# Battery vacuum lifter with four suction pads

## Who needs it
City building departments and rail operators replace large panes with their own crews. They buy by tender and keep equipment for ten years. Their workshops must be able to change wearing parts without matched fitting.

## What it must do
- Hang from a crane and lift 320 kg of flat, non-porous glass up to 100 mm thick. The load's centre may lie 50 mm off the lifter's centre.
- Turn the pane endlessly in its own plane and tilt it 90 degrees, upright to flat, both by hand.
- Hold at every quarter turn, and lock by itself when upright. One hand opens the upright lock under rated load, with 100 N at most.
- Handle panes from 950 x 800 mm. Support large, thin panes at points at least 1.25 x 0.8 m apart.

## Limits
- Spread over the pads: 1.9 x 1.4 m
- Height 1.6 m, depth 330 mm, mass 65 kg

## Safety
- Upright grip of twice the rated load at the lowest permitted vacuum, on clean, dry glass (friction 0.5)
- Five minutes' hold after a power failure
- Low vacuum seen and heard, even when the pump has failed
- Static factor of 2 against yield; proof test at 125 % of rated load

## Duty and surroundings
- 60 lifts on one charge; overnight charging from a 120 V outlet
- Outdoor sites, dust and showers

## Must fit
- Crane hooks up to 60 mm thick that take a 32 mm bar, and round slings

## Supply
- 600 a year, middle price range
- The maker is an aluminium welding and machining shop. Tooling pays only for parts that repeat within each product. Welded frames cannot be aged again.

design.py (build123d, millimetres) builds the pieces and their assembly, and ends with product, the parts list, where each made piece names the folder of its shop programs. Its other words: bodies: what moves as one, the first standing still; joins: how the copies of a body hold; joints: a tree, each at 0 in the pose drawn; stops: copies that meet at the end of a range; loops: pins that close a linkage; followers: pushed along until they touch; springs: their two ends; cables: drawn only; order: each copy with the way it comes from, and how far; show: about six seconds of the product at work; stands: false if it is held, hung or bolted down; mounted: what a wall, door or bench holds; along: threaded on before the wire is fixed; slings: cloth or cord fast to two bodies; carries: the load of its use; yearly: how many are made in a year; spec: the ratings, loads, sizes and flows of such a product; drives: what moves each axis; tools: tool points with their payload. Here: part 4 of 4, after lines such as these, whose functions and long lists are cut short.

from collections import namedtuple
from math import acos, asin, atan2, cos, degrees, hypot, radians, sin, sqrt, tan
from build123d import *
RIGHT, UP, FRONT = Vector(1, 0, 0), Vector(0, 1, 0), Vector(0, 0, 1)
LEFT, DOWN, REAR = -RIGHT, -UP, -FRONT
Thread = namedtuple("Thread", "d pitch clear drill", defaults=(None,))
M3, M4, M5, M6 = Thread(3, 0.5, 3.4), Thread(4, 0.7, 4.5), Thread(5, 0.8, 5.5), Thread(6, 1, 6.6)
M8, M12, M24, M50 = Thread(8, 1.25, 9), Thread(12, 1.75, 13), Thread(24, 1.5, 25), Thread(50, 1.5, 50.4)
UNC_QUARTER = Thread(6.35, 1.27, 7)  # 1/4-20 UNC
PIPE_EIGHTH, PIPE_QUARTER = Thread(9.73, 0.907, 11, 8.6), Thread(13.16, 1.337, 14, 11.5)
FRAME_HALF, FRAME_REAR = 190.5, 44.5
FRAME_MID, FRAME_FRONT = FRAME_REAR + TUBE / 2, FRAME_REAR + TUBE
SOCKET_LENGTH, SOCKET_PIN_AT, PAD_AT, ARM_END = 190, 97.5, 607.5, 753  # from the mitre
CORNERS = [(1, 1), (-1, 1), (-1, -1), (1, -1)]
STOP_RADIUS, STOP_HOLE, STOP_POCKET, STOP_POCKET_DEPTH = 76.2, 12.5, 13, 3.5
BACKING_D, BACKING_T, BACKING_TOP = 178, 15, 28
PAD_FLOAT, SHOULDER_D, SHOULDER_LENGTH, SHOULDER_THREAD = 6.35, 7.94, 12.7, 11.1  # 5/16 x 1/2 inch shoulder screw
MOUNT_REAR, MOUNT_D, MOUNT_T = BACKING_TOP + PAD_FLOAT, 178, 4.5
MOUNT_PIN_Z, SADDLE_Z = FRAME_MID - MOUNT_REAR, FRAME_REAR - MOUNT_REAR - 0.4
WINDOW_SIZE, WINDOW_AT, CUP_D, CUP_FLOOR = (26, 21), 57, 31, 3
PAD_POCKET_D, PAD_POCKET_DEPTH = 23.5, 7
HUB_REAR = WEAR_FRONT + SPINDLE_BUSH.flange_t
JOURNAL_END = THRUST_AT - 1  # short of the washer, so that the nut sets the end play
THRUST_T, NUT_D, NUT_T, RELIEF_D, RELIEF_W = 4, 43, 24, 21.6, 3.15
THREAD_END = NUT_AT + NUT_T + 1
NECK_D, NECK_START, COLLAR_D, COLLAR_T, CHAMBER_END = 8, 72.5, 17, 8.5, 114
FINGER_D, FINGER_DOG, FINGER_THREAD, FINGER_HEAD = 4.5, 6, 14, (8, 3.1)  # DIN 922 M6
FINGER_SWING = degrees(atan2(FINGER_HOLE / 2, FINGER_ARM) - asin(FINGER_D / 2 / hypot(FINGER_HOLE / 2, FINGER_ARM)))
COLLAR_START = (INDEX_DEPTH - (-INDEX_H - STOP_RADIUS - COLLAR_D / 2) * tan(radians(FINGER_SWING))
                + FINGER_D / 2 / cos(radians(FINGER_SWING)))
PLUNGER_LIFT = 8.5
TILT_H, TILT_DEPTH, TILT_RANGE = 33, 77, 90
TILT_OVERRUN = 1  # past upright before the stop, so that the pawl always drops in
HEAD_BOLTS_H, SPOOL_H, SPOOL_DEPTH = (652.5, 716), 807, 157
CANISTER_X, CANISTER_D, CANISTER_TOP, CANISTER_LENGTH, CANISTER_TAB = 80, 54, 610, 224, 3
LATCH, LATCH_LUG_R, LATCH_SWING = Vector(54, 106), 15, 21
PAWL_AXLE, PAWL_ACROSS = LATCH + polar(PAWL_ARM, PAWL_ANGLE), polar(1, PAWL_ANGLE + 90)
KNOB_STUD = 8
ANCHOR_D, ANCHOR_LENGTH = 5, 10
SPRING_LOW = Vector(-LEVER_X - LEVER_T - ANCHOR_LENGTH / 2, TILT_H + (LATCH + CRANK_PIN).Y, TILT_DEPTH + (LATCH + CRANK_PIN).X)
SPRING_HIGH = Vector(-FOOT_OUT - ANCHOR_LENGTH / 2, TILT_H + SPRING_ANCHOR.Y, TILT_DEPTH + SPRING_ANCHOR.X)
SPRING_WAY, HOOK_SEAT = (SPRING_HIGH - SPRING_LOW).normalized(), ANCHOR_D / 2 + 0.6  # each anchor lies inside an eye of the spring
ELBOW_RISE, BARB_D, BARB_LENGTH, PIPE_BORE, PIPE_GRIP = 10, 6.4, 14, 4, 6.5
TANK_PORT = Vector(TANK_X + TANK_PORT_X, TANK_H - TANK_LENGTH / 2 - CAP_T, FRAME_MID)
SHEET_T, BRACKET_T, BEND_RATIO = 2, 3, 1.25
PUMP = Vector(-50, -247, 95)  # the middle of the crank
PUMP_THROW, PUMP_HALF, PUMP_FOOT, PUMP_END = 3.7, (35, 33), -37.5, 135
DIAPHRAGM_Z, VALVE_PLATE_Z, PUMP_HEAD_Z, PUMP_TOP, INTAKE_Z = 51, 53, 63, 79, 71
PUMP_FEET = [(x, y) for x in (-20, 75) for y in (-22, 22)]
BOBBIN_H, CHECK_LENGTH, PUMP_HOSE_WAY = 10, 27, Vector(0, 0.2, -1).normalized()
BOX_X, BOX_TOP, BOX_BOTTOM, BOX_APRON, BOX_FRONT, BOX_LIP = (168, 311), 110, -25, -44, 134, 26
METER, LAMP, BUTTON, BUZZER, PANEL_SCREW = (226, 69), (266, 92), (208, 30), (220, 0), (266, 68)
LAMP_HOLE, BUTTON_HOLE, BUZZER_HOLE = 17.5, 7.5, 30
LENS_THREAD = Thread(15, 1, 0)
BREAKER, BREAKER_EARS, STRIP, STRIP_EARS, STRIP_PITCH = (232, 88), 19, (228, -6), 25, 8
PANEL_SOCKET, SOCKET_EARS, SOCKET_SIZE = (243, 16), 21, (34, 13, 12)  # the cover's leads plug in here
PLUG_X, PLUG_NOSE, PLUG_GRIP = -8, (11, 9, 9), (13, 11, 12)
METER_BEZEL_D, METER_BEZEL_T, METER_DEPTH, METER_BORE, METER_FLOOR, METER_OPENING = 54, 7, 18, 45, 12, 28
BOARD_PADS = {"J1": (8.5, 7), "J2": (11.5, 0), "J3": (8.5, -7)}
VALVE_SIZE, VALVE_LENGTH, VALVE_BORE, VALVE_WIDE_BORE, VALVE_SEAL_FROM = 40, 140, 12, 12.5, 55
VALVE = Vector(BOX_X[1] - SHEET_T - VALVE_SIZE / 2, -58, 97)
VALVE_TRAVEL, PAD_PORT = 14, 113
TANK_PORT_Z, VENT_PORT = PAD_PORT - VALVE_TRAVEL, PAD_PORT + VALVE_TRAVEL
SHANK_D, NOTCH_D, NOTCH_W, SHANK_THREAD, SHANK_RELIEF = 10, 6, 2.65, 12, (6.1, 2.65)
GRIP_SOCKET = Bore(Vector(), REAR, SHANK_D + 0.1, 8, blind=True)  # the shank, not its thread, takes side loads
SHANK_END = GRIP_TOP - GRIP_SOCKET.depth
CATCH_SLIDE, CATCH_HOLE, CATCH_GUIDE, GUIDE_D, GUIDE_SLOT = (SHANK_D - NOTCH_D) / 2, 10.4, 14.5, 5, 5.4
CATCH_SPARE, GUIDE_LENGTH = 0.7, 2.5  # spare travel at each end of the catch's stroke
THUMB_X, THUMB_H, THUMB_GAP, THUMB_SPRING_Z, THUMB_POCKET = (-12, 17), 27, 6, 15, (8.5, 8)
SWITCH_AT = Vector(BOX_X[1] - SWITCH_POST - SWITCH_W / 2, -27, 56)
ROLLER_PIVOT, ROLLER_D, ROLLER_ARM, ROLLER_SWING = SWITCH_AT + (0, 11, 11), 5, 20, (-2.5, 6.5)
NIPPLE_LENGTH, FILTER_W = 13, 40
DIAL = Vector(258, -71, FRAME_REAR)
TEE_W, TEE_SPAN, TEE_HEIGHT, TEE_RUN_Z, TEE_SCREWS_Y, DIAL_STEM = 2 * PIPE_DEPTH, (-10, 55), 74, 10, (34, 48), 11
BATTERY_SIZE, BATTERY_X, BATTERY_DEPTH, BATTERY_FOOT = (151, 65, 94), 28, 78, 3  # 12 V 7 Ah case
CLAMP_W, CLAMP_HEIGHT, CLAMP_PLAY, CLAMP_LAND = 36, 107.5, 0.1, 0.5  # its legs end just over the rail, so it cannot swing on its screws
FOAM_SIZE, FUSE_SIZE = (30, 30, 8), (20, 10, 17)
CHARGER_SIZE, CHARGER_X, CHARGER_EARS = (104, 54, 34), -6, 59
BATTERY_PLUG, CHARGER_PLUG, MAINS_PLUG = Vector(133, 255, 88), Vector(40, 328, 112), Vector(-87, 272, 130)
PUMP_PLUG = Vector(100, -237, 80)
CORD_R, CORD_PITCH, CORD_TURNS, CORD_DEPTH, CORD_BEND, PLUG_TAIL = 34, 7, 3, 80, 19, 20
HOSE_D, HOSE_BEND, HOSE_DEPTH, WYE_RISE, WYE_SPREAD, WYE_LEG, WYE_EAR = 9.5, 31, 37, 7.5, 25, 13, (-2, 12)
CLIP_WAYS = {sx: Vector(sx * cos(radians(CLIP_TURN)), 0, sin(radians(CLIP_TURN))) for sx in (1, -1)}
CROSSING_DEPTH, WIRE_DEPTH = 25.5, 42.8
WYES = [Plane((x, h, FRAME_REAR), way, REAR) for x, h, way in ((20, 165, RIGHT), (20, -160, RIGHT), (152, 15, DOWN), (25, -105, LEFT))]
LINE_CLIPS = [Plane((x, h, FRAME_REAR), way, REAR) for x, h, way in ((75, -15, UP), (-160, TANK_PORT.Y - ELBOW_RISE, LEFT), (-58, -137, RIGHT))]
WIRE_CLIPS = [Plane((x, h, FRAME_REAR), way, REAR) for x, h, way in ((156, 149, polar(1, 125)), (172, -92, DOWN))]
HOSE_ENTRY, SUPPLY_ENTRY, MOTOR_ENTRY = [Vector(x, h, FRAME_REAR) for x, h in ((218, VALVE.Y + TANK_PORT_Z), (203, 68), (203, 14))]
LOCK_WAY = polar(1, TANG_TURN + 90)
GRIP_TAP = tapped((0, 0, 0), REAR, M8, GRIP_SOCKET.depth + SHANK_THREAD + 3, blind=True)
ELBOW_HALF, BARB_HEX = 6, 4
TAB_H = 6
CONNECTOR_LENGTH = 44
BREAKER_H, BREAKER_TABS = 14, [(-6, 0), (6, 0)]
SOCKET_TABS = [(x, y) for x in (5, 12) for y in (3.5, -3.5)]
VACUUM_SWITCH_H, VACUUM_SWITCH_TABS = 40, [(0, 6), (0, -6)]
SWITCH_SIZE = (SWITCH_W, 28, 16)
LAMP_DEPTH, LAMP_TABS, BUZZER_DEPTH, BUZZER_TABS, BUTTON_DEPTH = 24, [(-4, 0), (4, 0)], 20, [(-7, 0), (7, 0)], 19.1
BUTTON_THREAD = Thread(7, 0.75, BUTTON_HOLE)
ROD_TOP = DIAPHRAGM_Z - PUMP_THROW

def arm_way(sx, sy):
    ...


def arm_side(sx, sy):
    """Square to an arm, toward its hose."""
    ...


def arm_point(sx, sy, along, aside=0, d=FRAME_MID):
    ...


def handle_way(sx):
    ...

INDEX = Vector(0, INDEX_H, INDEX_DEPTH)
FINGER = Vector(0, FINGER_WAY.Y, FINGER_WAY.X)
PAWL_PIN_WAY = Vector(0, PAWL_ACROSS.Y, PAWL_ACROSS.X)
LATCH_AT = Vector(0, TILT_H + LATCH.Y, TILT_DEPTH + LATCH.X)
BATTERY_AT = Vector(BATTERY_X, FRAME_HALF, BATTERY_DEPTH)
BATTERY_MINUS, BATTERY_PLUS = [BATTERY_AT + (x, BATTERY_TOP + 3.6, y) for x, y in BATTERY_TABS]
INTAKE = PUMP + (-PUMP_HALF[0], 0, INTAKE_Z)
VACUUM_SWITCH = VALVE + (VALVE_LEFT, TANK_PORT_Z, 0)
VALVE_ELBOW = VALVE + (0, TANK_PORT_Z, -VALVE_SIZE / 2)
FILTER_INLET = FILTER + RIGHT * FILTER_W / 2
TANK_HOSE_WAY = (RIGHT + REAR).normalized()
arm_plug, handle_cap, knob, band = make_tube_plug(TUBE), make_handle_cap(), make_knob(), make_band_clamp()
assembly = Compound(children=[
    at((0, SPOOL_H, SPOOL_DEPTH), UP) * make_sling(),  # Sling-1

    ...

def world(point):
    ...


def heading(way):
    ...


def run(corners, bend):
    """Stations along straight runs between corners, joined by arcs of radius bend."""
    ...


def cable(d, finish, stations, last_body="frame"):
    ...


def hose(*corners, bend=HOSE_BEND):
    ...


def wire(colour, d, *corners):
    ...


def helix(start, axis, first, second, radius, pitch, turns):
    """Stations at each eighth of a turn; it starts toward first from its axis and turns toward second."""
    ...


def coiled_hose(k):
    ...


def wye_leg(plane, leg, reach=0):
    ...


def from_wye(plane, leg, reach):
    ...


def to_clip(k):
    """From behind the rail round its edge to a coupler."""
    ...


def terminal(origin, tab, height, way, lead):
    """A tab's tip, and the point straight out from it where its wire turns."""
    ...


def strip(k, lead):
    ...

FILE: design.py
def breaker(k, lead):
    return terminal((*BREAKER, FRAME_REAR), BREAKER_TABS[k], BREAKER_H, FRONT, lead)


def roller_switch(side, lead):
    return terminal(SWITCH_AT, (0, 0, side * 4), SWITCH_SIZE[1] / 2, UP, lead)


def vacuum_switch(k, lead):
    return terminal(VACUUM_SWITCH, VACUUM_SWITCH_TABS[k], VACUUM_SWITCH_H, LEFT, lead)


def on_panel(place, tab, depth, lead):
    return terminal((*place, BOX_FRONT), tab, depth, REAR, lead)


def meter_pad(name, lead):
    return on_panel(METER, BOARD_PADS[name], METER_DEPTH - METER_FLOOR - TAB_H, lead)


def test_button(side, lead):
    return on_panel(BUTTON, (side * 2, 0), BUTTON_DEPTH - TAB_H, lead)


def socket_tab(k, lead):
    return terminal((*PANEL_SOCKET, FRAME_REAR), SOCKET_TABS[k], SOCKET_SIZE[2], FRONT, lead)[::-1]


def pair_lead(colour, side, corners, *ending):
    """One of two wires that run side by side."""
    return wire(colour, POWER, *[Vector(corner) + RIGHT * side * PAIR_HALF for corner in corners], *ending)


def panel_lead(colour, k, *ending):
    """From the panel plug round the service loop."""
    start = Vector(PANEL_SOCKET[0] + PLUG_X - 4.5 + 3 * k, PANEL_SOCKET[1], FRAME_REAR + SOCKET_SIZE[2] + PLUG_GRIP[2])
    d = LOOP_DEPTH + 2.5 * k
    return wire(colour, SIGNAL, start, (start.X, start.Y, d), (start.X, LOOP_BOTTOM, d), (LOOP_X, LOOP_BOTTOM, d), (LOOP_X, ending[0], d), *ending[1:])


def battery_lead(colour, tab, side):
    top = BATTERY_PLUG + (2 * side, CONNECTOR_LENGTH / 2, 0)
    return wire(colour, POWER, tab, (top.X - 8, tab.Y, tab.Z), (top.X, tab.Y, top.Z), top)


HOSE_RED, POWER, SIGNAL = "#8c1420 rubber", 3, 2
PAIR_HALF, LOOP_X, LOOP_BOTTOM, LOOP_DEPTH = 1.7, 195, -20, 84
TOP_WYE, BOTTOM_WYE, SIDE_WYE, PUMP_WYE = WYES
VALVE_BARB, TANK_ELBOW = VALVE_ELBOW + REAR * ELBOW_RISE + LEFT * ELBOW_HALF, TANK_PORT + DOWN * ELBOW_RISE
SUPPLY_RUN = [BATTERY_PLUG + DOWN * CONNECTOR_LENGTH / 2, (BATTERY_PLUG.X, 215, BATTERY_PLUG.Z), (BATTERY_PLUG.X, 215, 29), (BATTERY_PLUG.X, 190, 29),
              *[WIRE_CLIPS[0].from_local_coords((x, 0, FRAME_REAR - WIRE_DEPTH)) for x in (18, -28)], (186, 100, 32), SUPPLY_ENTRY + REAR * 16]
MOTOR_RUN = [PUMP_PLUG + REAR * CONNECTOR_LENGTH / 2, (PUMP_PLUG.X, PUMP_PLUG.Y, WIRE_DEPTH), (PUMP_PLUG.X, -215, WIRE_DEPTH),
             *[WIRE_CLIPS[1].from_local_coords((x, 0, FRAME_REAR - WIRE_DEPTH)) for x in (20, -22)], (178, -45, 28.5), MOTOR_ENTRY + REAR * 16]
TEE_RUN = DIAL + FRONT * TEE_RUN_Z
FILTER_BARB = FILTER_INLET + RIGHT * ELBOW_RISE + DOWN * ELBOW_HALF
PUMP_ELBOW = INTAKE + LEFT * (CHECK_LENGTH + ELBOW_RISE)
CHARGER_END = BATTERY_AT + (CHARGER_X - CHARGER_SIZE[0] / 2, CLAMP_HEIGHT + CHARGER_SIZE[2] / 2, 0)
CORD = helix(Vector(MAINS_PLUG.X + CORD_PITCH * CORD_TURNS, CHARGER_END.Y - CORD_R, CORD_DEPTH), LEFT, UP, FRONT, CORD_R, CORD_PITCH, CORD_TURNS)
HOSES = [
    *[coiled_hose(k) for k in range(4)],
    hose(wye_leg(TOP_WYE, 0), (-60, TOP_WYE.origin.Y, HOSE_DEPTH), *to_clip(1)[1:]),
    hose(*from_wye(TOP_WYE, 2, 22), *to_clip(0)),
    hose(wye_leg(BOTTOM_WYE, 0), (-60, BOTTOM_WYE.origin.Y, HOSE_DEPTH), *to_clip(2)[1:]),
    hose(*from_wye(BOTTOM_WYE, 1, 22), *to_clip(3)),
    hose(*from_wye(TOP_WYE, 1, 75), *from_wye(SIDE_WYE, 0, 42)[::-1]),
    hose(*from_wye(SIDE_WYE, 1, 35), (132, -90, HOSE_DEPTH), *from_wye(BOTTOM_WYE, 2, 75)[::-1]),
    hose(*from_wye(SIDE_WYE, 2, 26), (194, -50, HOSE_DEPTH), TEE_RUN + LEFT * 41, TEE_RUN + LEFT * (TEE_W / 2 + BARB_HEX)),
    hose(TEE_RUN + RIGHT * (TEE_W / 2 + BARB_HEX), TEE_RUN + RIGHT * 124, FILTER_BARB + DOWN * 32, FILTER_BARB, bend=50),
    hose(VALVE_BARB, VALVE_BARB + LEFT * 37, (196, VALVE_BARB.Y, CROSSING_DEPTH), (125, VALVE_BARB.Y, CROSSING_DEPTH),
         (LINE_CLIPS[0].origin.X, VALVE_BARB.Y, HOSE_DEPTH), *from_wye(PUMP_WYE, 0, LINE_CLIPS[0].origin.X - PUMP_WYE.origin.X - WYE_LEG)[::-1]),
    hose(*from_wye(PUMP_WYE, 1, 28), (-110, TANK_ELBOW.Y, HOSE_DEPTH), TANK_ELBOW + (RIGHT + REAR) * (FRAME_MID - HOSE_DEPTH), TANK_ELBOW + TANK_HOSE_WAY * ELBOW_HALF),
    hose(*from_wye(PUMP_WYE, 2, 63), (-90, LINE_CLIPS[2].origin.Y, HOSE_DEPTH), (-102, -172, CROSSING_DEPTH),
         PUMP_ELBOW + PUMP_HOSE_WAY * (CROSSING_DEPTH - PUMP_ELBOW.Z) / PUMP_HOSE_WAY.Z, PUMP_ELBOW + PUMP_HOSE_WAY * ELBOW_HALF),
]
WIRES = [
    battery_lead("red", BATTERY_PLUS + RIGHT * FUSE_SIZE[0], 1), battery_lead("black", BATTERY_MINUS + RIGHT * 6, -1),
    pair_lead("white", 1, SUPPLY_RUN + [SUPPLY_ENTRY + FRONT * 12], (262, 64, 52), *roller_switch(-1, 28)[::-1]),
    pair_lead("black", -1, SUPPLY_RUN + [SUPPLY_ENTRY + FRONT * 28], (195, 18, 72.5), *strip(5, 13)),
    wire("orange", POWER, *roller_switch(1, 20), (266, 29, 55), (240, 29, 58), (210, 29, 72), *vacuum_switch(1, 13)[::-1]),
    wire("yellow", POWER, *vacuum_switch(0, 13), (210, 72, 90), *breaker(0, 14)[::-1]),
    wire("yellow", POWER, *breaker(1, 13), *strip(4, 18)),
    pair_lead("yellow", 1, MOTOR_RUN + [MOTOR_ENTRY + FRONT * 26], *strip(2, 11)),
    pair_lead("black", -1, MOTOR_RUN + [MOTOR_ENTRY + FRONT * 33], *strip(6, 18)),
    *[wire(colour, POWER, (PUMP.X + PUMP_END, PUMP_PLUG.Y + side * PAIR_HALF, 118), PUMP_PLUG + (0, side * PAIR_HALF, 118 - PUMP_PLUG.Z),
           PUMP_PLUG + (0, side * PAIR_HALF, CONNECTOR_LENGTH / 2)) for colour, side in (("yellow", 1), ("black", -1))],
    wire("yellow", SIGNAL, *vacuum_switch(0, 7), (216, 47, 73), (246, 28, 72), *socket_tab(0, 8)),
    wire("black", SIGNAL, *strip(9, 9)[::-1], (252, -3, 72), *socket_tab(1, 9)),
    wire("red", SIGNAL, *roller_switch(-1, 8), (274, 4, 56), (266, 9, 71), *socket_tab(3, 8)),
    wire("orange", SIGNAL, *roller_switch(1, 8), (270, 17, 73), *socket_tab(2, 10)),
    panel_lead("yellow", 0, 104, (245, 104, LOOP_DEPTH), *on_panel(LAMP, LAMP_TABS[1], LAMP_DEPTH, 16)[::-1]),
    panel_lead("black", 1, 99, *on_panel(LAMP, LAMP_TABS[0], LAMP_DEPTH, 12)[::-1]),
    panel_lead("orange", 2, 84, *meter_pad("J1", 28)[::-1]),
    panel_lead("red", 3, 50, (200, 50, 105), *test_button(-1, 10)[::-1]),
    wire("yellow", SIGNAL, *on_panel(LAMP, LAMP_TABS[1], LAMP_DEPTH, 7), (262, 78, 97), (262, 66, 121), (258, 20, 116), (242, 4, 100),
         *on_panel(BUZZER, BUZZER_TABS[1], BUZZER_DEPTH, 8)[::-1]),
    wire("black", SIGNAL, *on_panel(LAMP, LAMP_TABS[0], LAMP_DEPTH, 7), (255, 78, 97), (258, 66, 121), (254, 22, 116), (228, 14, 99),
         *on_panel(BUZZER, BUZZER_TABS[0], BUZZER_DEPTH, 8)[::-1]),
    wire("blue", SIGNAL, *test_button(1, 8), (215, 54, 108), *meter_pad("J2", 19)[::-1]),
    wire("black", SIGNAL, *meter_pad("J3", 15), (228, 22, 114), (202, 14, 101), *on_panel(BUZZER, BUZZER_TABS[0], BUZZER_DEPTH, 7)[::-1]),
    wire("black", 5, CHARGER_END, CHARGER_END + LEFT * 19, (CHARGER_END.X - 19, CHARGER_PLUG.Y, CHARGER_PLUG.Z), CHARGER_PLUG + LEFT * CONNECTOR_LENGTH / 2),
    wire("white", 5, CHARGER_PLUG + RIGHT * CONNECTOR_LENGTH / 2, CHARGER_PLUG + RIGHT * 42, (112, 346, 98), BATTERY_PLUG + UP * 62, BATTERY_PLUG + UP * CONNECTOR_LENGTH / 2),
    cable(6, "black rubber", run([CHARGER_END + REAR * CORD_BEND, (CORD[0][0].X, CHARGER_END.Y, BATTERY_DEPTH - CORD_BEND), CORD[0][0]], CORD_BEND)[:-2] + CORD[:-1]
          + run([CORD[-1][0], (MAINS_PLUG.X, CHARGER_END.Y, MAINS_PLUG.Z), MAINS_PLUG + UP * PLUG_TAIL], CORD_BEND)),
]


# ======== The product
YELLOW, BLACK, BRIGHT, ZINC = "#e3c414 paint", "black plastic", "aluminium", "zinc steel"
ALLOY, SHEET, STEEL, SHAFT_STEEL = "aluminium 6061-T6", "aluminium 5052-H32", "structural steel S355", "alloy steel 42CrMo4"
COUNTS = {}


def made(name, material, finish, count=1, **more):
    COUNTS[name] = count
    return {name: {"folder": name.lower().replace(" ", "_"), "material": material, "finish": finish, **more}}


def standard(name, what, count=1, **more):
    COUNTS[name] = count
    return {name: {"bought": what, **more}}


def patch_screw(name, size, count=1):
    """A screw that is bought with a nylon patch that locks its thread (DIN 267-28); the patch is dry and harms no plastic."""
    return standard(name, f"{size} with nylon patch", count)


def bought(name, what, material, finish, grams, count=1, **more):
    return standard(name, what, count, material=material, finish=finish, grams=grams, **more)


def thread(size, male, start, end):
    start, end = [(0, 0, p) if isinstance(p, (int, float)) else tuple(p) for p in (start, end)]
    return {"male": male, "d": size.d, "pitch": size.pitch, "from": list(start), "to": list(end)}


def pipe(name, what, grams, count=1, *more):
    return bought(name, what, "brass", "brass", grams, count, threads=[thread(PIPE_EIGHTH, True, 0, -PIPE_GRIP), *more])


def spring_pin(name, size, grams, count=1):
    return bought(name, f"spring pin ISO 8752 {size}", "spring steel", "blackened steel", grams, count)


def shoulder_screw(name, what, size, length, grip, grams, count=1):
    return bought(name, f"shoulder screw {what}", "steel", ZINC, grams, count, threads=[thread(size, True, -length, -length - grip)])


def knob(name):
    return bought(name, "oval knob 28 x 37 with M8 stud", "bakelite", BLACK, 28, threads=[thread(M8, True, 0, -KNOB_STUD)])


def pump_part(name, material, finish, grams, count=1, **more):
    return bought(name, "diaphragm vacuum pump with DC motor, 12 V 42 W 28 L/min", material, finish, grams, count, **more)


def ring_nut(name, what, size, height, grams):
    return bought(name, what, "PA6", BLACK, grams, threads=[thread(size, False, 0, height)])


def table(*entries):
    return {name: piece for entry in entries for name, piece in entry.items()}


def every(*names):
    return [f"{name}-{k + 1}" for name in names for k in range(COUNTS[name])]


def nth(k, *names):
    """The copies that belong to corner k."""
    return [f"{name}-{k * COUNTS[name] // 4 + n + 1}" for name in names for n in range(COUNTS[name] // 4)]


CANISTER_THREAD, LAMP_THREAD, BUZZER_THREAD = Thread(CANISTER_D, 3, 0), Thread(LAMP_HOLE - 0.5, 1, 0), Thread(BUZZER_HOLE - 0.5, 1.5, 0)
ELBOW, FILTER_UNIT, GAUGE_UNIT = "elbow R 1/8 x 1/4 inch hose barb", "air filter Rp 1/8, 30 ml bowl", "vacuum gauge 0 to -100 kPa, R 1/8"
LAMP_UNIT, SWITCH_UNIT, HITCH_UNIT = "pilot lamp 13 V 2 W, bayonet bulb, red lens", "roller lever micro switch 12 V 15 A", "ball detent hitch pin 12.7 x 102"
PANEL_UNIT = "keyed four-pole latching connector 12 V 5 A"
MOVING = {
    "sling": bought("Sling", "round sling 1 t", "fabric", "#2b2733 fabric", 60, prop=True),
    "bar": table(
        made("Lift bar", ALLOY, YELLOW), made("Foot plate", ALLOY, YELLOW, 2), made("Foot web", ALLOY, YELLOW),
        made("Head cheek", ALLOY, YELLOW, 2), made("Head spacer", ALLOY, BRIGHT, 2), made("Lift spool", "steel C45", YELLOW), made("Tilt pin", SHAFT_STEEL, ZINC),
        made("Latch bush", "phosphor bronze", "bronze", 2), made("Latch spring", "spring steel", ZINC),
        bought("Bar plug", "ribbed tube plug 76.2 x 6.35", "HDPE", BLACK, 32),
        standard("Head bolt", "ISO4017 M12x110", 3), standard("Head nut", "ISO7040 M12", 3),
        bought("Canister", "manual canister", "HDPE", "#26272b plastic", 110, threads=[thread(CANISTER_THREAD, True, -CANISTER_LENGTH, 15 - CANISTER_LENGTH)]),
        bought("Canister cap", "screw cap of a manual canister", "HDPE", "#26272b plastic", 65, threads=[thread(CANISTER_THREAD, False, 15, 0)]),
        patch_screw("Canister screw", "ISO7045 M5x10", 2), patch_screw("Keeper screw", "ISO4762 M4x12"), standard("Tilt washer", "ISO7089 M16"),
        standard("Tilt clip", "DIN6799 12"), standard("Latch washer", "ISO7089 M14", 2),
        shoulder_screw("Spring anchor", "5 x 10, M4", M4, ANCHOR_LENGTH, 7, 3.5)),
    "tilt latch": table(
        made("Latch shaft", SHAFT_STEEL, ZINC), made("Pawl", STEEL, ZINC), made("Tilt lever", STEEL, YELLOW),
        made("Spring crank", STEEL, YELLOW), spring_pin("Pawl pin", "4 x 20", 1), spring_pin("Limit pin", "8 x 20", 5), knob("Tilt knob"),
        shoulder_screw("Crank pin", "5 x 10, M4", M4, ANCHOR_LENGTH, 7, 3.5),
        bought("Shaft washer", "washer ISO 7093 5.3 x 15", "steel", ZINC, 1.5, 2), patch_screw("Shaft screw", "ISO7380 M5x10", 2),
        bought("Roller axle", "hardened dowel pin ISO 8734 6 x 20", "bearing steel 100Cr6", "steel", 4.4)),
    "pawl roller": made("Pawl roller", "case-hardening steel 16MnCr5", "blackened steel"),
    "hub": table(
        made("Hub", ALLOY, YELLOW), made("Spindle bush", "phosphor bronze", "bronze", 2), made("Tilt bush", "phosphor bronze", "bronze", 2),
        made("Plunger bush", "phosphor bronze", "bronze"), made("Hub shoe", "acetal (POM)", "grey plastic", 2),
        made("Catch plate", STEEL, YELLOW), made("Catch tooth", "wear steel 450 HB", YELLOW), made("Plunger spring", "spring steel", ZINC),
        patch_screw("Shoe screw", "ISO10642 M4x12", 4), patch_screw("Catch screw", "ISO7380 M8x20", 3),
        bought("Grease nipple", "flush grease nipple DIN 3405 A M6", "steel", ZINC, 2, threads=[thread(M6, True, 0, -5)])),
    "plunger": made("Plunger", SHAFT_STEEL, "steel"),
    "rotation lever": table(
        made("Index shaft", SHAFT_STEEL, ZINC), made("Rotation lever", STEEL, YELLOW),
        bought("Finger", "dog point screw DIN 922 M6 x 14 x 6, hardened", "steel", "blackened steel", 5, threads=[thread(M6, True, 0, 1 - FINGER_THREAD)]),
        standard("Index clip", "DIN6799 9"), knob("Rotation knob"),
        bought("Lever washer", "washer ISO 7093 5.3 x 15", "steel", ZINC, 1.5), patch_screw("Lever screw", "ISO7380 M5x10")),
    "valve": table(
        made("Valve spool", SHAFT_STEEL, "chrome", threads=[thread(M8, True, SHANK_END - SHANK_RELIEF[1], SHANK_END - SHANK_THREAD)]),
        made("Valve handle", ALLOY, BRIGHT, threads=[thread(M8, False, -GRIP_SOCKET.depth, -GRIP_TAP.depth)]), standard("Spool seal", "ORING 9x1.5", 3)),
    "valve catch": made("Valve catch", "stainless steel 304", "stainless steel"),
    "switch roller": bought("Switch roller", SWITCH_UNIT, "stainless steel", "stainless steel", 1),
    "pump rotor": pump_part("Pump rotor", "steel", "copper", 620),
    "pump rod": table(pump_part("Pump rod", "aluminium", BRIGHT, 28), pump_part("Pump rod bearing", "steel", "steel", 39), pump_part("Pump clamp", "aluminium", BRIGHT, 4)),
}
PAD_PIECES = table(
    made("Pad", "rubber NR", "#15151a rubber", 4), made("Pad backing", ALLOY, BRIGHT, 4),
    shoulder_screw("Pad screw", "5/16 x 1/2, 1/4-20", UNC_QUARTER, SHOULDER_LENGTH, SHOULDER_THREAD, 10, 24),
    bought("Pad screen", "filter screen 20, No. 60 mesh", "stainless steel", "stainless steel", 1, 4), pipe("Pad elbow", "long " + ELBOW, 22, 4))
FRAME_PIECES = table(
    *[made(name, ALLOY, YELLOW) for name in ("Frame plate", "Top rail", "Bottom rail", "Left side", "Right side", "Tank tube", "Tank cap", "Tank port cap")],
    *[made(name, ALLOY, YELLOW, 4) for name in ("Socket", "Handle post", "Arm")],
    *[made(name, SHEET, YELLOW) for name in ("Pump bracket", "Pump cover", "Control base", "Control cover", "Battery tray", "Battery clamp")],
    made("Handle", "aluminium 6061-T4", YELLOW), made("Arm stub", ALLOY, BRIGHT, 4), made("Wear plate", STEEL, YELLOW),
    made("Spindle", SHAFT_STEEL, ZINC, threads=[thread(M24, True, JOURNAL_END + RELIEF_W, THREAD_END)]),
    made("Spindle nut", "steel C45", ZINC, threads=[thread(M24, False, 0, NUT_T)]),
    made("Pad mount", "aluminium A380", BRIGHT, 4), made("Pad spring", "stainless steel 304", "stainless steel", 4),
    made("Valve body", ALLOY, BRIGHT), made("Catch spring", "stainless steel 304", "stainless steel"), made("Gauge tee", ALLOY, "gold anodised aluminium"),
    made("Meter case", "ASA", BLACK, threads=[thread(M50, True, -SHEET_T, -METER_DEPTH)]), made("Meter face", "acrylic", "#1d5a6e plastic"), made("Meter lens", "acrylic", "clear"),
    made("Meter board", "FR4", "green"),
    bought("Handle cap", "push-on end cap 25", "TPE", "#e3c414 plastic", 6, 2),
    bought("Hose grommet", "grommet 28 x 24", "rubber EPDM", "black rubber", 2), bought("Wire grommet", "grommet 10 x 6.5", "rubber EPDM", "black rubber", 0.5, 2),
    patch_screw("Wear screw", "ISO10642 M4x12", 2), standard("Wear dowel", "ISO2338 10x12", 2), patch_screw("Spindle screw", "ISO4762 M6x16", 4),
    bought("Thrust washer", "hardened washer 25 x 44 x 4", "steel", ZINC, 32), spring_pin("Lock pin", "5 x 40", 4), spring_pin("Stub pin", "10 x 60", 21, 8),
    bought("Arm plug", "ribbed tube plug 63.5 x 6.35", "HDPE", BLACK, 22, 4),
    bought("Hitch pin", HITCH_UNIT, "steel", ZINC, 100, 8), bought("Hitch grip", HITCH_UNIT, "aluminium", "black paint", 20, 8),
    *[pipe(name, ELBOW, 17) for name in ("Tank elbow", "Pump elbow", "Valve elbow", "Filter elbow")],
    bought("Band clamp", "worm drive band clamp 12.7 x 90", "stainless steel", "stainless steel", 32, 2, flexible=True),
    standard("Bracket nut", "CLINCH M4", 2), patch_screw("Bracket screw", "ISO7045 M5x10", 2), patch_screw("Mount screw", "ISO7045 M4x8", 4),
    bought("Pump mount", "rubber bobbin 15 x 10, M4", "rubber NR", "black rubber", 6, 4, threads=[thread(M4, True, 0, 6), thread(M4, False, -BOBBIN_H, 6.5 - BOBBIN_H)]),
    pump_part("Pump case", "aluminium", BRIGHT, 420, threads=[thread(M4, False, (x, y, PUMP_FOOT), (x, y, PUMP_FOOT + 8)) for x, y in PUMP_FEET]),
    pump_part("Pump motor", "steel", "black paint", 900), pump_part("Pump bearing", "steel", "steel", 12, 2),
    pump_part("Pump diaphragm", "rubber EPDM", "black rubber", 8), pump_part("Pump valve plate", "aluminium", BRIGHT, 110),
    pump_part("Pump flapper", "stainless steel", "stainless steel", 0.5, 2), pump_part("Pump bolt", "steel", ZINC, 4, 4),
    pump_part("Pump head", "aluminium", BRIGHT, 150, threads=[thread(PIPE_EIGHTH, False, (-PUMP_HALF[0], 0, INTAKE_Z), (8 - PUMP_HALF[0], 0, INTAKE_Z))]),
    pipe("Check valve", "check valve R 1/8", 30, 1, thread(PIPE_EIGHTH, False, CHECK_LENGTH, CHECK_LENGTH - 8)),
    patch_screw("Pump cover screw", "ISO7045 M4x8", 4), patch_screw("Base screw", "ISO7045 M4x8", 2), standard("Base nut", "CLINCH M4", 2),
    patch_screw("Valve screw", "ISO7045 M5x10", 2), shoulder_screw("Guide screw", "5 x 2.5, M4", M4, GUIDE_LENGTH, 6, 2, 2),
    bought("Vacuum switch", "adjustable vacuum switch 12 V 15 A, R 1/4", "brass", BLACK, 90, threads=[thread(PIPE_QUARTER, True, 0, -7)]),
    standard("Switch post", "STANDOFF M3x16", 2), bought("Roller switch", SWITCH_UNIT, "PBT", BLACK, 8), standard("Switch screw", "ISO7045 M3x16", 2),
    bought("Breaker", "self-resetting circuit breaker 12 V 5 A", "PBT", BLACK, 18),
    bought("Panel socket", PANEL_UNIT, "PA6", "white plastic", 7), bought("Panel plug", PANEL_UNIT, "PA6", "white plastic", 3),
    bought("Terminal block", "two-pole terminal block 20 A", "PA6", BLACK, 20), standard("Block screw", "ISO7045 M3x10", 6), standard("Block nut", "ISO10511 M3", 6),
    pipe("Nipple", "hex nipple R 1/8", 14, 1, thread(PIPE_EIGHTH, True, NIPPLE_LENGTH, NIPPLE_LENGTH + PIPE_GRIP)),
    bought("Filter head", FILTER_UNIT, "aluminium", "#2a2a2e paint", 75,
           threads=[thread(PIPE_EIGHTH, False, RIGHT * side * FILTER_W / 2, RIGHT * side * (FILTER_W / 2 - 8)) for side in (1, -1)]),
    bought("Filter element", FILTER_UNIT, "HDPE", "white plastic", 3), bought("Filter bowl", FILTER_UNIT, "PC", "clear", 16), bought("Filter drain", FILTER_UNIT, "PA6", BLACK, 2),
    patch_screw("Tee screw", "ISO7045 M5x10", 2), pipe("Tee barb", "hose barb R 1/8 x 1/4 inch", 9, 2),
    bought("Vacuum gauge", GAUGE_UNIT, "stainless steel", "chrome", 85, threads=[thread(PIPE_EIGHTH, True, 0, -PIPE_GRIP)]),
    bought("Gauge dial", GAUGE_UNIT, "aluminium", "#2c6654 paint", 4), bought("Gauge needle", GAUGE_UNIT, "aluminium", "white paint", 0.15),
    bought("Gauge glass", GAUGE_UNIT, "PC", "clear", 4),
    patch_screw("Control cover screw", "ISO7045 M4x8", 4), standard("Board screw", "ISO7045 M3x10", 2), ring_nut("Meter nut", "ring nut M50 x 1.5", M50, 6, 5),
    bought("Lamp holder", LAMP_UNIT, "brass", "chrome", 20, threads=[thread(LAMP_THREAD, True, 0, -12), thread(LENS_THREAD, True, 4, 8)]),
    bought("Lamp bulb", LAMP_UNIT, "glass", "clear", 2),
    bought("Lamp lens", LAMP_UNIT, "PC", "#7a1016 plastic", 3, threads=[thread(LENS_THREAD, False, 4, 9)]), ring_nut("Lamp nut", "ring nut M17 x 1", LAMP_THREAD, 4, 1),
    bought("Buzzer", "panel buzzer 12 V 0.3 W 103 dB", "ABS", BLACK, 22, threads=[thread(BUZZER_THREAD, True, 0, -12)]),
    ring_nut("Buzzer nut", "ring nut for a panel buzzer", BUZZER_THREAD, 5, 2),
    bought("Test button", "momentary push button 12 V 1 A, M7 bush", "PBT", BLACK, 3, threads=[thread(BUTTON_THREAD, True, -SHEET_T, 3)]),
    bought("Button nut", "panel nut M7 x 0.75", "brass", "chrome", 0.8, threads=[thread(BUTTON_THREAD, False, 0, 2)]),
    patch_screw("Saddle screw", "ISO7045 M4x10"), ring_nut("Wire saddle", "wire saddle M4", M4, 8, 1),
    patch_screw("Tray screw", "ISO7380 M5x8", 2), standard("Tray nut", "CLINCH M5", 2), standard("Battery foot", "FOOT 10x3", 4),
    bought("Battery", "sealed lead-acid battery 12 V 7 Ah", "ABS", "#1c1c20 plastic", 2300),
    bought("Fuse holder", "push-on holder with a 10 A blade fuse", "PA6", BLACK, 5),
    bought("Battery pad", "self-adhesive soft EPDM foam pad 30 x 30 x 8, ASTM D1056 2A1 (35 kPa at 25%)", "foam", "black rubber", 1, 2),
    bought("Thumb screw", "knurled thumb screw DIN 464 M5 x 6", "steel", "blackened steel", 15, 2, threads=[thread(M5, True, 0, -6)]),
    standard("Clamp nut", "CLINCH M4", 2), bought("Charger", "sealed double-insulated battery charger 12 V 0.8 A, fused", "ABS V0", "#b9b8b2 plastic", 380), patch_screw("Charger screw", "ISO7045 M4x8", 2),
    *[bought(name, "keyed two-pole inline plug 12 V 15 A", "PVC", BLACK, 12) for name in ("Battery plug", "Charger plug", "Pump plug")],
    bought("Mains plug", "moulded plug of the charger's cord", "PVC", BLACK, 25),
    bought("Hose clip", "hose clip 9.5", "PA6", BLACK, 4, 4), patch_screw("Clip screw", "ISO7045 M4x10", 4), bought("Coupler", "hose coupler 1/4 barb", "brass", "brass", 14, 4),
    bought("Wye", "Y connector 1/4 barb", "PA6", BLACK, 5, 4), patch_screw("Wye screw", "ISO7045 M4x8", 4),
    bought("Line clip", "P-clip 9.5", "PA6", BLACK, 1.5, 3), bought("Wire clip", "flat cable clamp 7 x 3", "PA6", BLACK, 1, 2), patch_screw("Line screw", "ISO7045 M4x8", 5))
PUMP_PARTS = [name for name, piece in table(FRAME_PIECES, *MOVING.values()).items() if piece.get("bought", "").startswith("diaphragm")]


def joined(how, names, *others):
    """Each copy of the names with each of the other copies."""
    return [[copy, other, how] for copy in every(*names) for other in others]


def paired(how, name, other):
    """Each copy with the one of the same corner or side."""
    return [[copy, f"{other}-{k * COUNTS[other] // COUNTS[name] + 1}", how] for k, copy in enumerate(every(name))]

JOINS = [
    *joined("weld", ["Foot plate"], "Lift bar-1", "Foot web-1"), ["Foot web-1", "Lift bar-1", "weld"], ["Catch tooth-1", "Catch plate-1", "weld"],
    *joined("weld", ["Top rail", "Bottom rail"], "Left side-1", "Right side-1", "Frame plate-1"), *joined("weld", ["Left side", "Right side"], "Frame plate-1"),
    *[[f"Socket-{k + 1}", "Top rail-1" if sy > 0 else "Bottom rail-1", "weld"] for k, (sx, sy) in enumerate(CORNERS)],
    *paired("weld", "Handle post", "Socket"), *joined("weld", ["Handle post"], "Handle-1"), *joined("weld", ["Tank cap", "Tank port cap"], "Tank tube-1"),
    ["Bar plug-1", "Lift bar-1", "press"], *paired("press", "Latch bush", "Foot plate"), *joined("press", ["Pawl pin"], "Pawl-1", "Latch shaft-1"),
    ["Limit pin-1", "Tilt lever-1", "press"], *joined("press", ["Spindle bush", "Tilt bush", "Plunger bush"], "Hub-1"),
    ["Roller axle-1", "Pawl-1", "press"], *joined("press", ["Wear dowel"], "Frame plate-1"),
    *joined("press", ["Handle cap"], "Handle-1"), *joined("press", ["Lock pin"], "Spindle-1"),
    *joined("snap", ["Hose grommet", "Wire grommet"], "Control base-1"),
    *paired("press", "Stub pin", "Arm"), *paired("press", "Stub pin", "Arm stub"), *paired("press", "Arm plug", "Arm"),
    # a hitch pin catches by its sprung ball, which is drawn partly sunk
    *paired("press", "Hitch grip", "Hitch pin"), *[[pin, host, "snap"] for pin, host in zip(every("Hitch pin"), every("Socket", "Pad mount"))],
    *paired("overmould", "Pad", "Pad backing"), *paired("press", "Pad screen", "Pad"),
    *joined("clamp", ["Band clamp"], "Tank tube-1", "Left side-1"), *paired("clamp", "Coupler", "Hose clip"),
    *joined("press", ["Bracket nut"], "Pump bracket-1"), *joined("press", ["Base nut", "Switch post"], "Control base-1"),
    ["Fuse holder-1", "Battery-1", "press"], *joined("press", ["Tray nut"], "Battery tray-1"), *joined("press", ["Clamp nut"], "Battery clamp-1"),
    *joined("glue", ["Battery foot"], "Battery tray-1"), *joined("glue", ["Battery pad"], "Battery clamp-1"), *joined("glue", ["Meter face", "Meter lens"], "Meter case-1"),
    # shoulder screws and the finger take liquid threadlocker, and pipe threads take sealant; neither is listed as a join
]


def put(copies, way=None, travel=30, **more):
    copies = [copies] if isinstance(copies, str) else copies
    copies = [c for name in copies for c in (every(name) if name in COUNTS else [name])]
    return {"put": copies, **({"from": heading(way), "travel": travel} if way is not None else {}), **more}


def group(name, *steps):
    return {"group": name, "steps": list(steps)}


def both_ways(name, way, travel=30):
    return [put(f"{name}-1", way, travel), put(f"{name}-2", -way, travel)]


def fit_coupler(k):
    sx, sy = CORNERS[k]
    return [group(f"coupler {k + 1}", put(nth(k, "Hose clip")), put(nth(k, "Coupler"), -CLIP_WAYS[sx], 40)),
            put(f"@coupler {k + 1}", UP * sy), put(nth(k, "Clip screw"), UP * sy)]


def fit_arm(k):
    """The stub is clamped by its free end and the arm lies on the anvil, so each takes the pins' force by itself."""
    way, side = arm_way(*CORNERS[k]), arm_side(*CORNERS[k])
    return [group(f"arm {k + 1}", put(nth(k, "Arm stub")), put(nth(k, "Arm"), way, 120), put(nth(k, "Stub pin"), side, 70), put(nth(k, "Arm plug"), way)),
            put(f"@arm {k + 1}", way, 180), put([f"Hitch pin-{k + 1}", f"Hitch grip-{k + 1}"], side, 110),
            group(f"pad {k + 1}", put(nth(k, "Pad backing")), put(nth(k, "Pad"), REAR), put(nth(k, "Pad screen"), REAR), put(nth(k, "Pad spring"), FRONT),
                  put(nth(k, "Pad mount"), FRONT), put(nth(k, "Pad elbow"), FRONT), put(nth(k, "Pad screw"), FRONT)),
            put(f"@pad {k + 1}", REAR, 70), put([f"Hitch pin-{k + 5}", f"Hitch grip-{k + 5}"], side * CORNERS[k][1], 110)]


def heading_by(way, length):
    return [length * v for v in heading(way)]


ORDER = [
    put("Frame plate"), put("Left side", LEFT), put("Right side", RIGHT), put("Top rail", UP), put("Bottom rail", DOWN),
    *[put(nth(k, "Socket"), arm_way(*c)) for k, c in enumerate(CORNERS)], put("Handle post", FRONT), put("Handle", FRONT),
    put("Handle cap-1", handle_way(1)), put("Handle cap-2", handle_way(-1)),
    put("Wear dowel", FRONT), put("Wear plate", FRONT, 140), put("Wear screw", FRONT), put("Spindle", REAR, 110), put("Spindle screw", REAR),
    group("bar and hub",
          # the pawl lies on the horn of a nest, which takes the force of its pin; the bar's foot is set over it
          group("bar and pawl", put("Pawl"), put("Pawl roller", PAWL_PIN_WAY), put("Roller axle", RIGHT),
                group("bar", put("Lift bar"), put("Foot web", DOWN + FRONT), *both_ways("Foot plate", RIGHT), *both_ways("Latch bush", RIGHT)),
                put("@bar", FRONT), put("Latch shaft", RIGHT, 120), put("Pawl pin", -PAWL_PIN_WAY)),
          put("@bar and pawl"), *both_ways("Latch washer", RIGHT),
          group("tilt lever", put("Tilt lever"), put("Limit pin", RIGHT), put("Tilt knob", RIGHT)), put("@tilt lever", RIGHT),
          put("Spring crank", LEFT), *both_ways("Shaft washer", RIGHT), *both_ways("Shaft screw", RIGHT),
          put("Latch spring", LEFT), put(["Crank pin", "Spring anchor"], LEFT),
          group("hub", put("Hub"), *both_ways("Spindle bush", REAR), *both_ways("Tilt bush", RIGHT),
                put("Plunger spring", REAR, 60), put("Plunger", REAR, 70), put("Plunger bush", REAR), put("Grease nipple", RIGHT),
                put("Index shaft", LEFT, 80), put("Index clip", REAR), put("Finger", -FINGER),
                put("Rotation lever", LEFT), put("Lever washer", LEFT), put("Lever screw", LEFT), put("Rotation knob", LEFT),
                put("Hub shoe", REAR), put("Shoe screw", REAR),
                group("catch", put("Catch plate"), put("Catch tooth", FRONT)), put("@catch", FRONT), put("Catch screw", FRONT)),
          put("@hub", DOWN + REAR, 150), put("Tilt pin", RIGHT, 115), put("Keeper screw", RIGHT), put("Tilt washer", LEFT), put("Tilt clip", REAR),
          put("Canister", LEFT), put("Canister screw", LEFT), put("Canister cap", DOWN), put("Head spacer-1", UP, 100), put("Head spacer-2", UP, 40),
          *both_ways("Head cheek", RIGHT), group("spool and sling", put("Lift spool"), put("Sling", RIGHT, 60)), put("@spool and sling", UP, 45),
          put("Head bolt", LEFT, 115), put("Head nut", RIGHT), put("Bar plug", UP)),
    put("@bar and hub", FRONT, 110), put("Thrust washer", FRONT), put("Spindle nut", FRONT), put("Lock pin", -LOCK_WAY, 45),
    group("tank", put("Tank tube"), put("Tank cap", UP), put("Tank port cap", DOWN), put("Tank elbow", DOWN)),
    put("@tank", LEFT), put("Band clamp", in_place="threaded"),
    group("pump bracket", put("Pump bracket"), put("Bracket nut", UP)), put("@pump bracket", DOWN), put("Bracket screw", DOWN),
    group("pump", put(PUMP_PARTS), put("Pump mount", REAR), put("Check valve", LEFT), put("Pump elbow", LEFT)),
    put("@pump", FRONT, 140), put("Mount screw", REAR), put("Pump plug", RIGHT), put("Pump cover", FRONT, 150),
    put(["Pump cover screw-1", "Pump cover screw-2"], FRONT), put(["Pump cover screw-3", "Pump cover screw-4"], DOWN),
    group("controls",
          put("Control base"), put("Base nut", LEFT), put("Switch post", RIGHT), put(["Hose grommet", "Wire grommet"], FRONT, 15),
          put(["Roller switch", "Switch roller"], LEFT), put("Switch screw", LEFT),
          put(["Breaker", "Terminal block", "Panel socket"], FRONT), put("Block screw", FRONT), put("Block nut", REAR),
          group("valve", put("Valve body"), group("spool", put("Valve spool"), put("Spool seal", UP, 70)), put("@spool", UP, 170),
                put("Catch spring", FRONT), put("Valve catch", DOWN, 45), put("Guide screw", DOWN), put("Valve handle", DOWN),
                put("Valve elbow", REAR), put("Vacuum switch", LEFT)),
          put("@valve", path=[heading_by(LEFT, 3), heading_by(FRONT, 90)]), put("Valve screw", RIGHT), put("Nipple", RIGHT),
          put(["Filter head", "Filter element", "Filter bowl", "Filter drain"], RIGHT), put("Filter elbow", RIGHT),
          group("gauge", put("Gauge tee"), *both_ways("Tee barb", RIGHT), put(["Vacuum gauge", "Gauge dial", "Gauge needle", "Gauge glass"], FRONT)),
          put("@gauge", DOWN, 60), put("Tee screw", REAR)),
    put("@controls", REAR, 120), put("Base screw", REAR),
    group("panel", put("Control cover"),
          group("meter", put("Meter case"), put("Meter board", FRONT), put("Board screw", FRONT), put("Meter face", FRONT), put("Meter lens", FRONT)),
          put("@meter", FRONT), put("Meter nut", REAR), put(["Lamp holder", "Lamp bulb", "Lamp lens"], FRONT, 40), put("Lamp nut", REAR, 40),
          put("Buzzer", FRONT), put("Buzzer nut", REAR), put("Test button", REAR), put("Button nut", FRONT), put("Wire saddle", REAR), put("Saddle screw", FRONT)),
    put("Panel plug", FRONT), put("@panel", FRONT, 60), put(["Control cover screw-1", "Control cover screw-2"], FRONT), put(["Control cover screw-3", "Control cover screw-4"], RIGHT),
    group("tray", put("Battery tray"), *both_ways("Tray nut", LEFT), put("Battery foot", UP)), put("@tray", UP), put("Tray screw", UP), put("Battery", UP, 70), put("Fuse holder", RIGHT),
    group("charger", put("Battery clamp"), put("Clamp nut", DOWN), put("Battery pad", DOWN), put("Charger", UP), put("Charger screw", UP)),
    put("@charger", UP, 115),
    *both_ways("Thumb screw", RIGHT), put("Battery plug", RIGHT), put("Charger plug", UP), put("Mains plug", LEFT),
    *[step for k in range(4) for step in fit_coupler(k)], put("Wye", REAR), put("Wye screw", REAR),
    put(["Line clip", "Wire clip"], REAR), put("Line screw", REAR),
    *[step for k in range(4) for step in fit_arm(k)],
]


def joint(name, kind, on, moves, point, way, span=None, **more):
    return {"name": name, "type": kind, "on": on, "moves": moves, "at": world(point), "axis": heading(way), **({"range": span} if span else {}), **more}


def stop(name, value, *between):
    return {"joint": name, "at": value, "between": list(between)}


def coil_spring(copy, body, start, other, end):
    return {"copy": copy, "from": [body, world(start)], "to": [other, world(end)]}


LEVER_SWING = round(2 * FINGER_SWING, 1)
PAYLOAD, VACUUM, HOOK_SWING = 320, 0.64, 30
PAD_SIDE = VALVE + (10, PAD_PORT, 0)
PAD_CENTRES = [arm_point(*c, PAD_AT, 0, 0) for c in CORNERS]
product = {
    "name": "Four-pad vacuum lifter with manual rotation and tilt",
    "yearly": 600,
    "pieces": table(*MOVING.values(), FRAME_PIECES, PAD_PIECES),
    "bodies": {**{body: every(*pieces) for body, pieces in MOVING.items()}, "frame": every(*FRAME_PIECES),
               **{f"pad {k + 1}": nth(k, *PAD_PIECES) for k in range(4)}},
    "joins": JOINS,
    "joints": [
        # the range is what a hanging load asks for
        joint("hook swing", "hinge", "sling", "bar", (0, SPOOL_H, SPOOL_DEPTH), LEFT, [-HOOK_SWING, HOOK_SWING], holds_by="load"),
        joint("tilt latch", "hinge", "bar", "tilt latch", LATCH_AT, LEFT, [0, LATCH_SWING]),
        joint("tilt", "hinge", "bar", "hub", (0, TILT_H, TILT_DEPTH), LEFT, [-TILT_OVERRUN, TILT_RANGE], after={"tilt latch": LATCH_SWING}, holds_by=["Pawl roller-1", "Catch tooth-1"]),
        joint("pawl roller", "hinge", "tilt latch", "pawl roller", (0, TILT_H + PAWL_AXLE.Y, TILT_DEPTH + PAWL_AXLE.X), LEFT),
        joint("rotation lever", "hinge", "hub", "rotation lever", INDEX, RIGHT, [0, LEVER_SWING]),
        joint("plunger", "slide", "hub", "plunger", (0, -STOP_RADIUS, COLLAR_START), FRONT, [0, PLUNGER_LIFT]),
        joint("rotation", "hinge", "hub", "frame", (0, 0, HUB_REAR), FRONT, after={"rotation lever": LEVER_SWING}, holds_by=["Plunger-1", "Wear plate-1"]),
        # each pad also rocks a few degrees on its six screws; only the float is a joint
        *[joint(f"pad float {k + 1}", "slide", "frame", f"pad {k + 1}", p + FRONT * MOUNT_REAR, FRONT, [0, PAD_FLOAT]) for k, p in enumerate(PAD_CENTRES)],
        joint("valve", "slide", "frame", "valve", VALVE + UP * PAD_PORT, DOWN, [0, VALVE_TRAVEL], holds_by=["Spool seal-3", "Valve body-1"]),
        joint("valve catch", "slide", "frame", "valve catch", VALVE, FRONT, [-CATCH_SPARE, CATCH_SLIDE], after={"valve": VALVE_TRAVEL}),
        joint("switch roller", "hinge", "frame", "switch roller", ROLLER_PIVOT, LEFT, list(ROLLER_SWING)),
        joint("pump motor", "hinge", "frame", "pump rotor", PUMP, RIGHT),
        joint("pump rod", "hinge", "pump rotor", "pump rod", PUMP + REAR * PUMP_THROW, RIGHT),
    ],
    "loops": [{"between": ["frame", "pump rod"], "type": "slot", "at": world(PUMP + FRONT * ROD_TOP), "axis": heading(RIGHT), "along": heading(FRONT)}],
    "slings": [["Pump diaphragm-1", "frame", "pump rod"]],  # the diaphragm is rubber that flexes between case and rod
    "stops": [
        stop("tilt", -TILT_OVERRUN, "Catch tooth-1", "Foot web-1"), stop("tilt", TILT_RANGE, "Hub-1", "Foot web-1"),
        stop("tilt latch", 0, "Limit pin-1", "Foot plate-1"), stop("tilt latch", LATCH_SWING, "Limit pin-1", "Foot plate-1"),
        stop("rotation lever", 0, "Finger-1", "Hub-1"), stop("rotation lever", LEVER_SWING, "Finger-1", "Hub-1"),
        stop("valve", 0, "Valve handle-1", "Valve catch-1"), stop("valve", VALVE_TRAVEL, "Valve spool-1", "Valve catch-1"),
        *[stop(f"pad float {k + 1}", 0, nth(k, "Pad screw")[0], *nth(k, "Pad mount")) for k in range(4)],
        *[stop(f"pad float {k + 1}", PAD_FLOAT, *nth(k, "Pad backing", "Pad mount")) for k in range(4)],
    ],
    "followers": [
        {"joint": "plunger", "between": ["Plunger-1", "Finger-1"], "toward": -1},
        {"joint": "valve catch", "between": ["Valve catch-1", "Valve spool-1"], "toward": 1},
        {"joint": "switch roller", "between": ["Switch roller-1", "Valve catch-1"], "toward": 1},
    ],
    "springs": [
        coil_spring("Latch spring-1", "tilt latch", SPRING_LOW - SPRING_WAY * HOOK_SEAT, "bar", SPRING_HIGH + SPRING_WAY * HOOK_SEAT),
        coil_spring("Plunger spring-1", "plunger", (0, -STOP_RADIUS, COLLAR_START + COLLAR_T), "hub", (0, -STOP_RADIUS, CHAMBER_END)),
        coil_spring("Catch spring-1", "frame", VALVE + (0, THUMB_SPRING_Z, VALVE_SIZE / 2 - THUMB_POCKET[1]), "valve catch", VALVE + (0, THUMB_SPRING_Z, VALVE_SIZE / 2 + THUMB_GAP)),
        *[coil_spring(f"Pad spring-{k + 1}", f"pad {k + 1}", p + FRONT * (BACKING_TOP - PAD_POCKET_DEPTH), "frame", p + FRONT * (MOUNT_REAR + SADDLE_Z - CUP_FLOOR))
          for k, p in enumerate(PAD_CENTRES)],
    ],
    # Tilt and rotation are moved by hand. The only motor is that of the bought pump, which gives 28 L/min at about 3000 rpm.
    "drives": [{"joint": "pump motor", "by": ["Pump motor-1", "Pump rotor-1"], "rated": 0.1, "peak": 0.3, "speed": 18000}],
    "tools": [{"on": "Frame plate-1", "at": world((0, 0, 0)), "payload_kg": PAYLOAD}],
    # One rail: battery, 12 V 7 Ah, 3.5 A running and 10 A at the start; the charger feeds it 0.8 A through its plug.
    # Plus: battery, 10 A fuse, battery plug, roller switch (its closed contact, made when the valve's catch has dropped in),
    # vacuum switch (set to break at 64 kPa of vacuum and make at 60, above the lifting levels of 54 and, without the arms, 57). There it forks:
    # - 5 A breaker, terminal block, pump plug, pump (3.5 A, 1.5 mm2); a stalled pump draws twice the breaker's rating and trips it;
    # - panel plug, lamp (0.15 A) and buzzer, which stay on while the vacuum is low, also when the breaker has tripped.
    # The meter board takes plus from the roller switch (J1) or the test button (J2). Minus returns by the terminal block.
    # Battery plug: plus is the right-hand pole. Panel plug: 1 lamp (yellow), 2 minus (black), 3 switched plus (orange), 4 battery plus (red).
    # The cover's four leads end in the panel plug and have a loop, so the cover lifts 100 mm with the plug in.
    # Releasing the valve cuts the pump; there is no other stop button. Nothing crosses the tilt or rotation joints.
    # Air: pads, coils, couplers, three wyes, gauge tee, filter, valve, fourth wye, then tank and check valve with pump.
    "cables": HOSES + WIRES,
    "order": ORDER,
    "show": [
        {"move": {f"pad float {k + 1}": PAD_FLOAT for k in range(4)}, "seconds": 0.4},
        {"move": {"valve": VALVE_TRAVEL}, "seconds": 0.4},
        {"move": {"pump motor": 1440}, "light": True, "seconds": 0.6, "steady": True},
        {"move": {"rotation lever": LEVER_SWING}, "seconds": 0.3},
        {"move": {"rotation": 360}, "seconds": 2.6},
        {"move": {"rotation lever": 0}, "seconds": 0.3},
        {"move": {"tilt latch": LATCH_SWING}, "seconds": 0.3},
        {"move": {"tilt": TILT_RANGE}, "seconds": 1.6},
        {"move": {"tilt latch": 0, "valve": 0}, "seconds": 0.4},  # the thumb first presses the catch back
    ],
    "carries": [{"on": every("Pad backing"), "newtons": round(PAYLOAD * 9.81)}],
    "stands": False,
    "mounted": ["Sling-1"],
    "spec": {
        "grams": 56000, "size": [1716, 324, 1440], "volts": 12, "watts": 42,
        # The rated load stands up to 133 behind the tilt pin and 50 off the rotation axis; the tank holds the switch's upper level.
        "loads": [{"joint": "tilt", "newton_metres": 420}, {"joint": "rotation", "newton_metres": 157}, {"in": "Tank tube-1", "bar": VACUUM}],
        "flows": [  # the 4 mm ports set the flow; the ring round the spool's waist has five times their area but is 2 wide
            {"of": "air", "bar": VACUUM, "in": world(PAD_SIDE), "out": world(VALVE + (0, TANK_PORT_Z, -10)), "open": {"valve": VALVE_TRAVEL}, "shut": {"valve": 0}, "bore": 2},
            {"of": "air", "bar": VACUUM, "in": world(VALVE + (0, VENT_PORT, 18)), "out": world(PAD_SIDE), "open": {"valve": 0}, "shut": {"valve": VALVE_TRAVEL}, "bore": 2},
        ],
    },
}
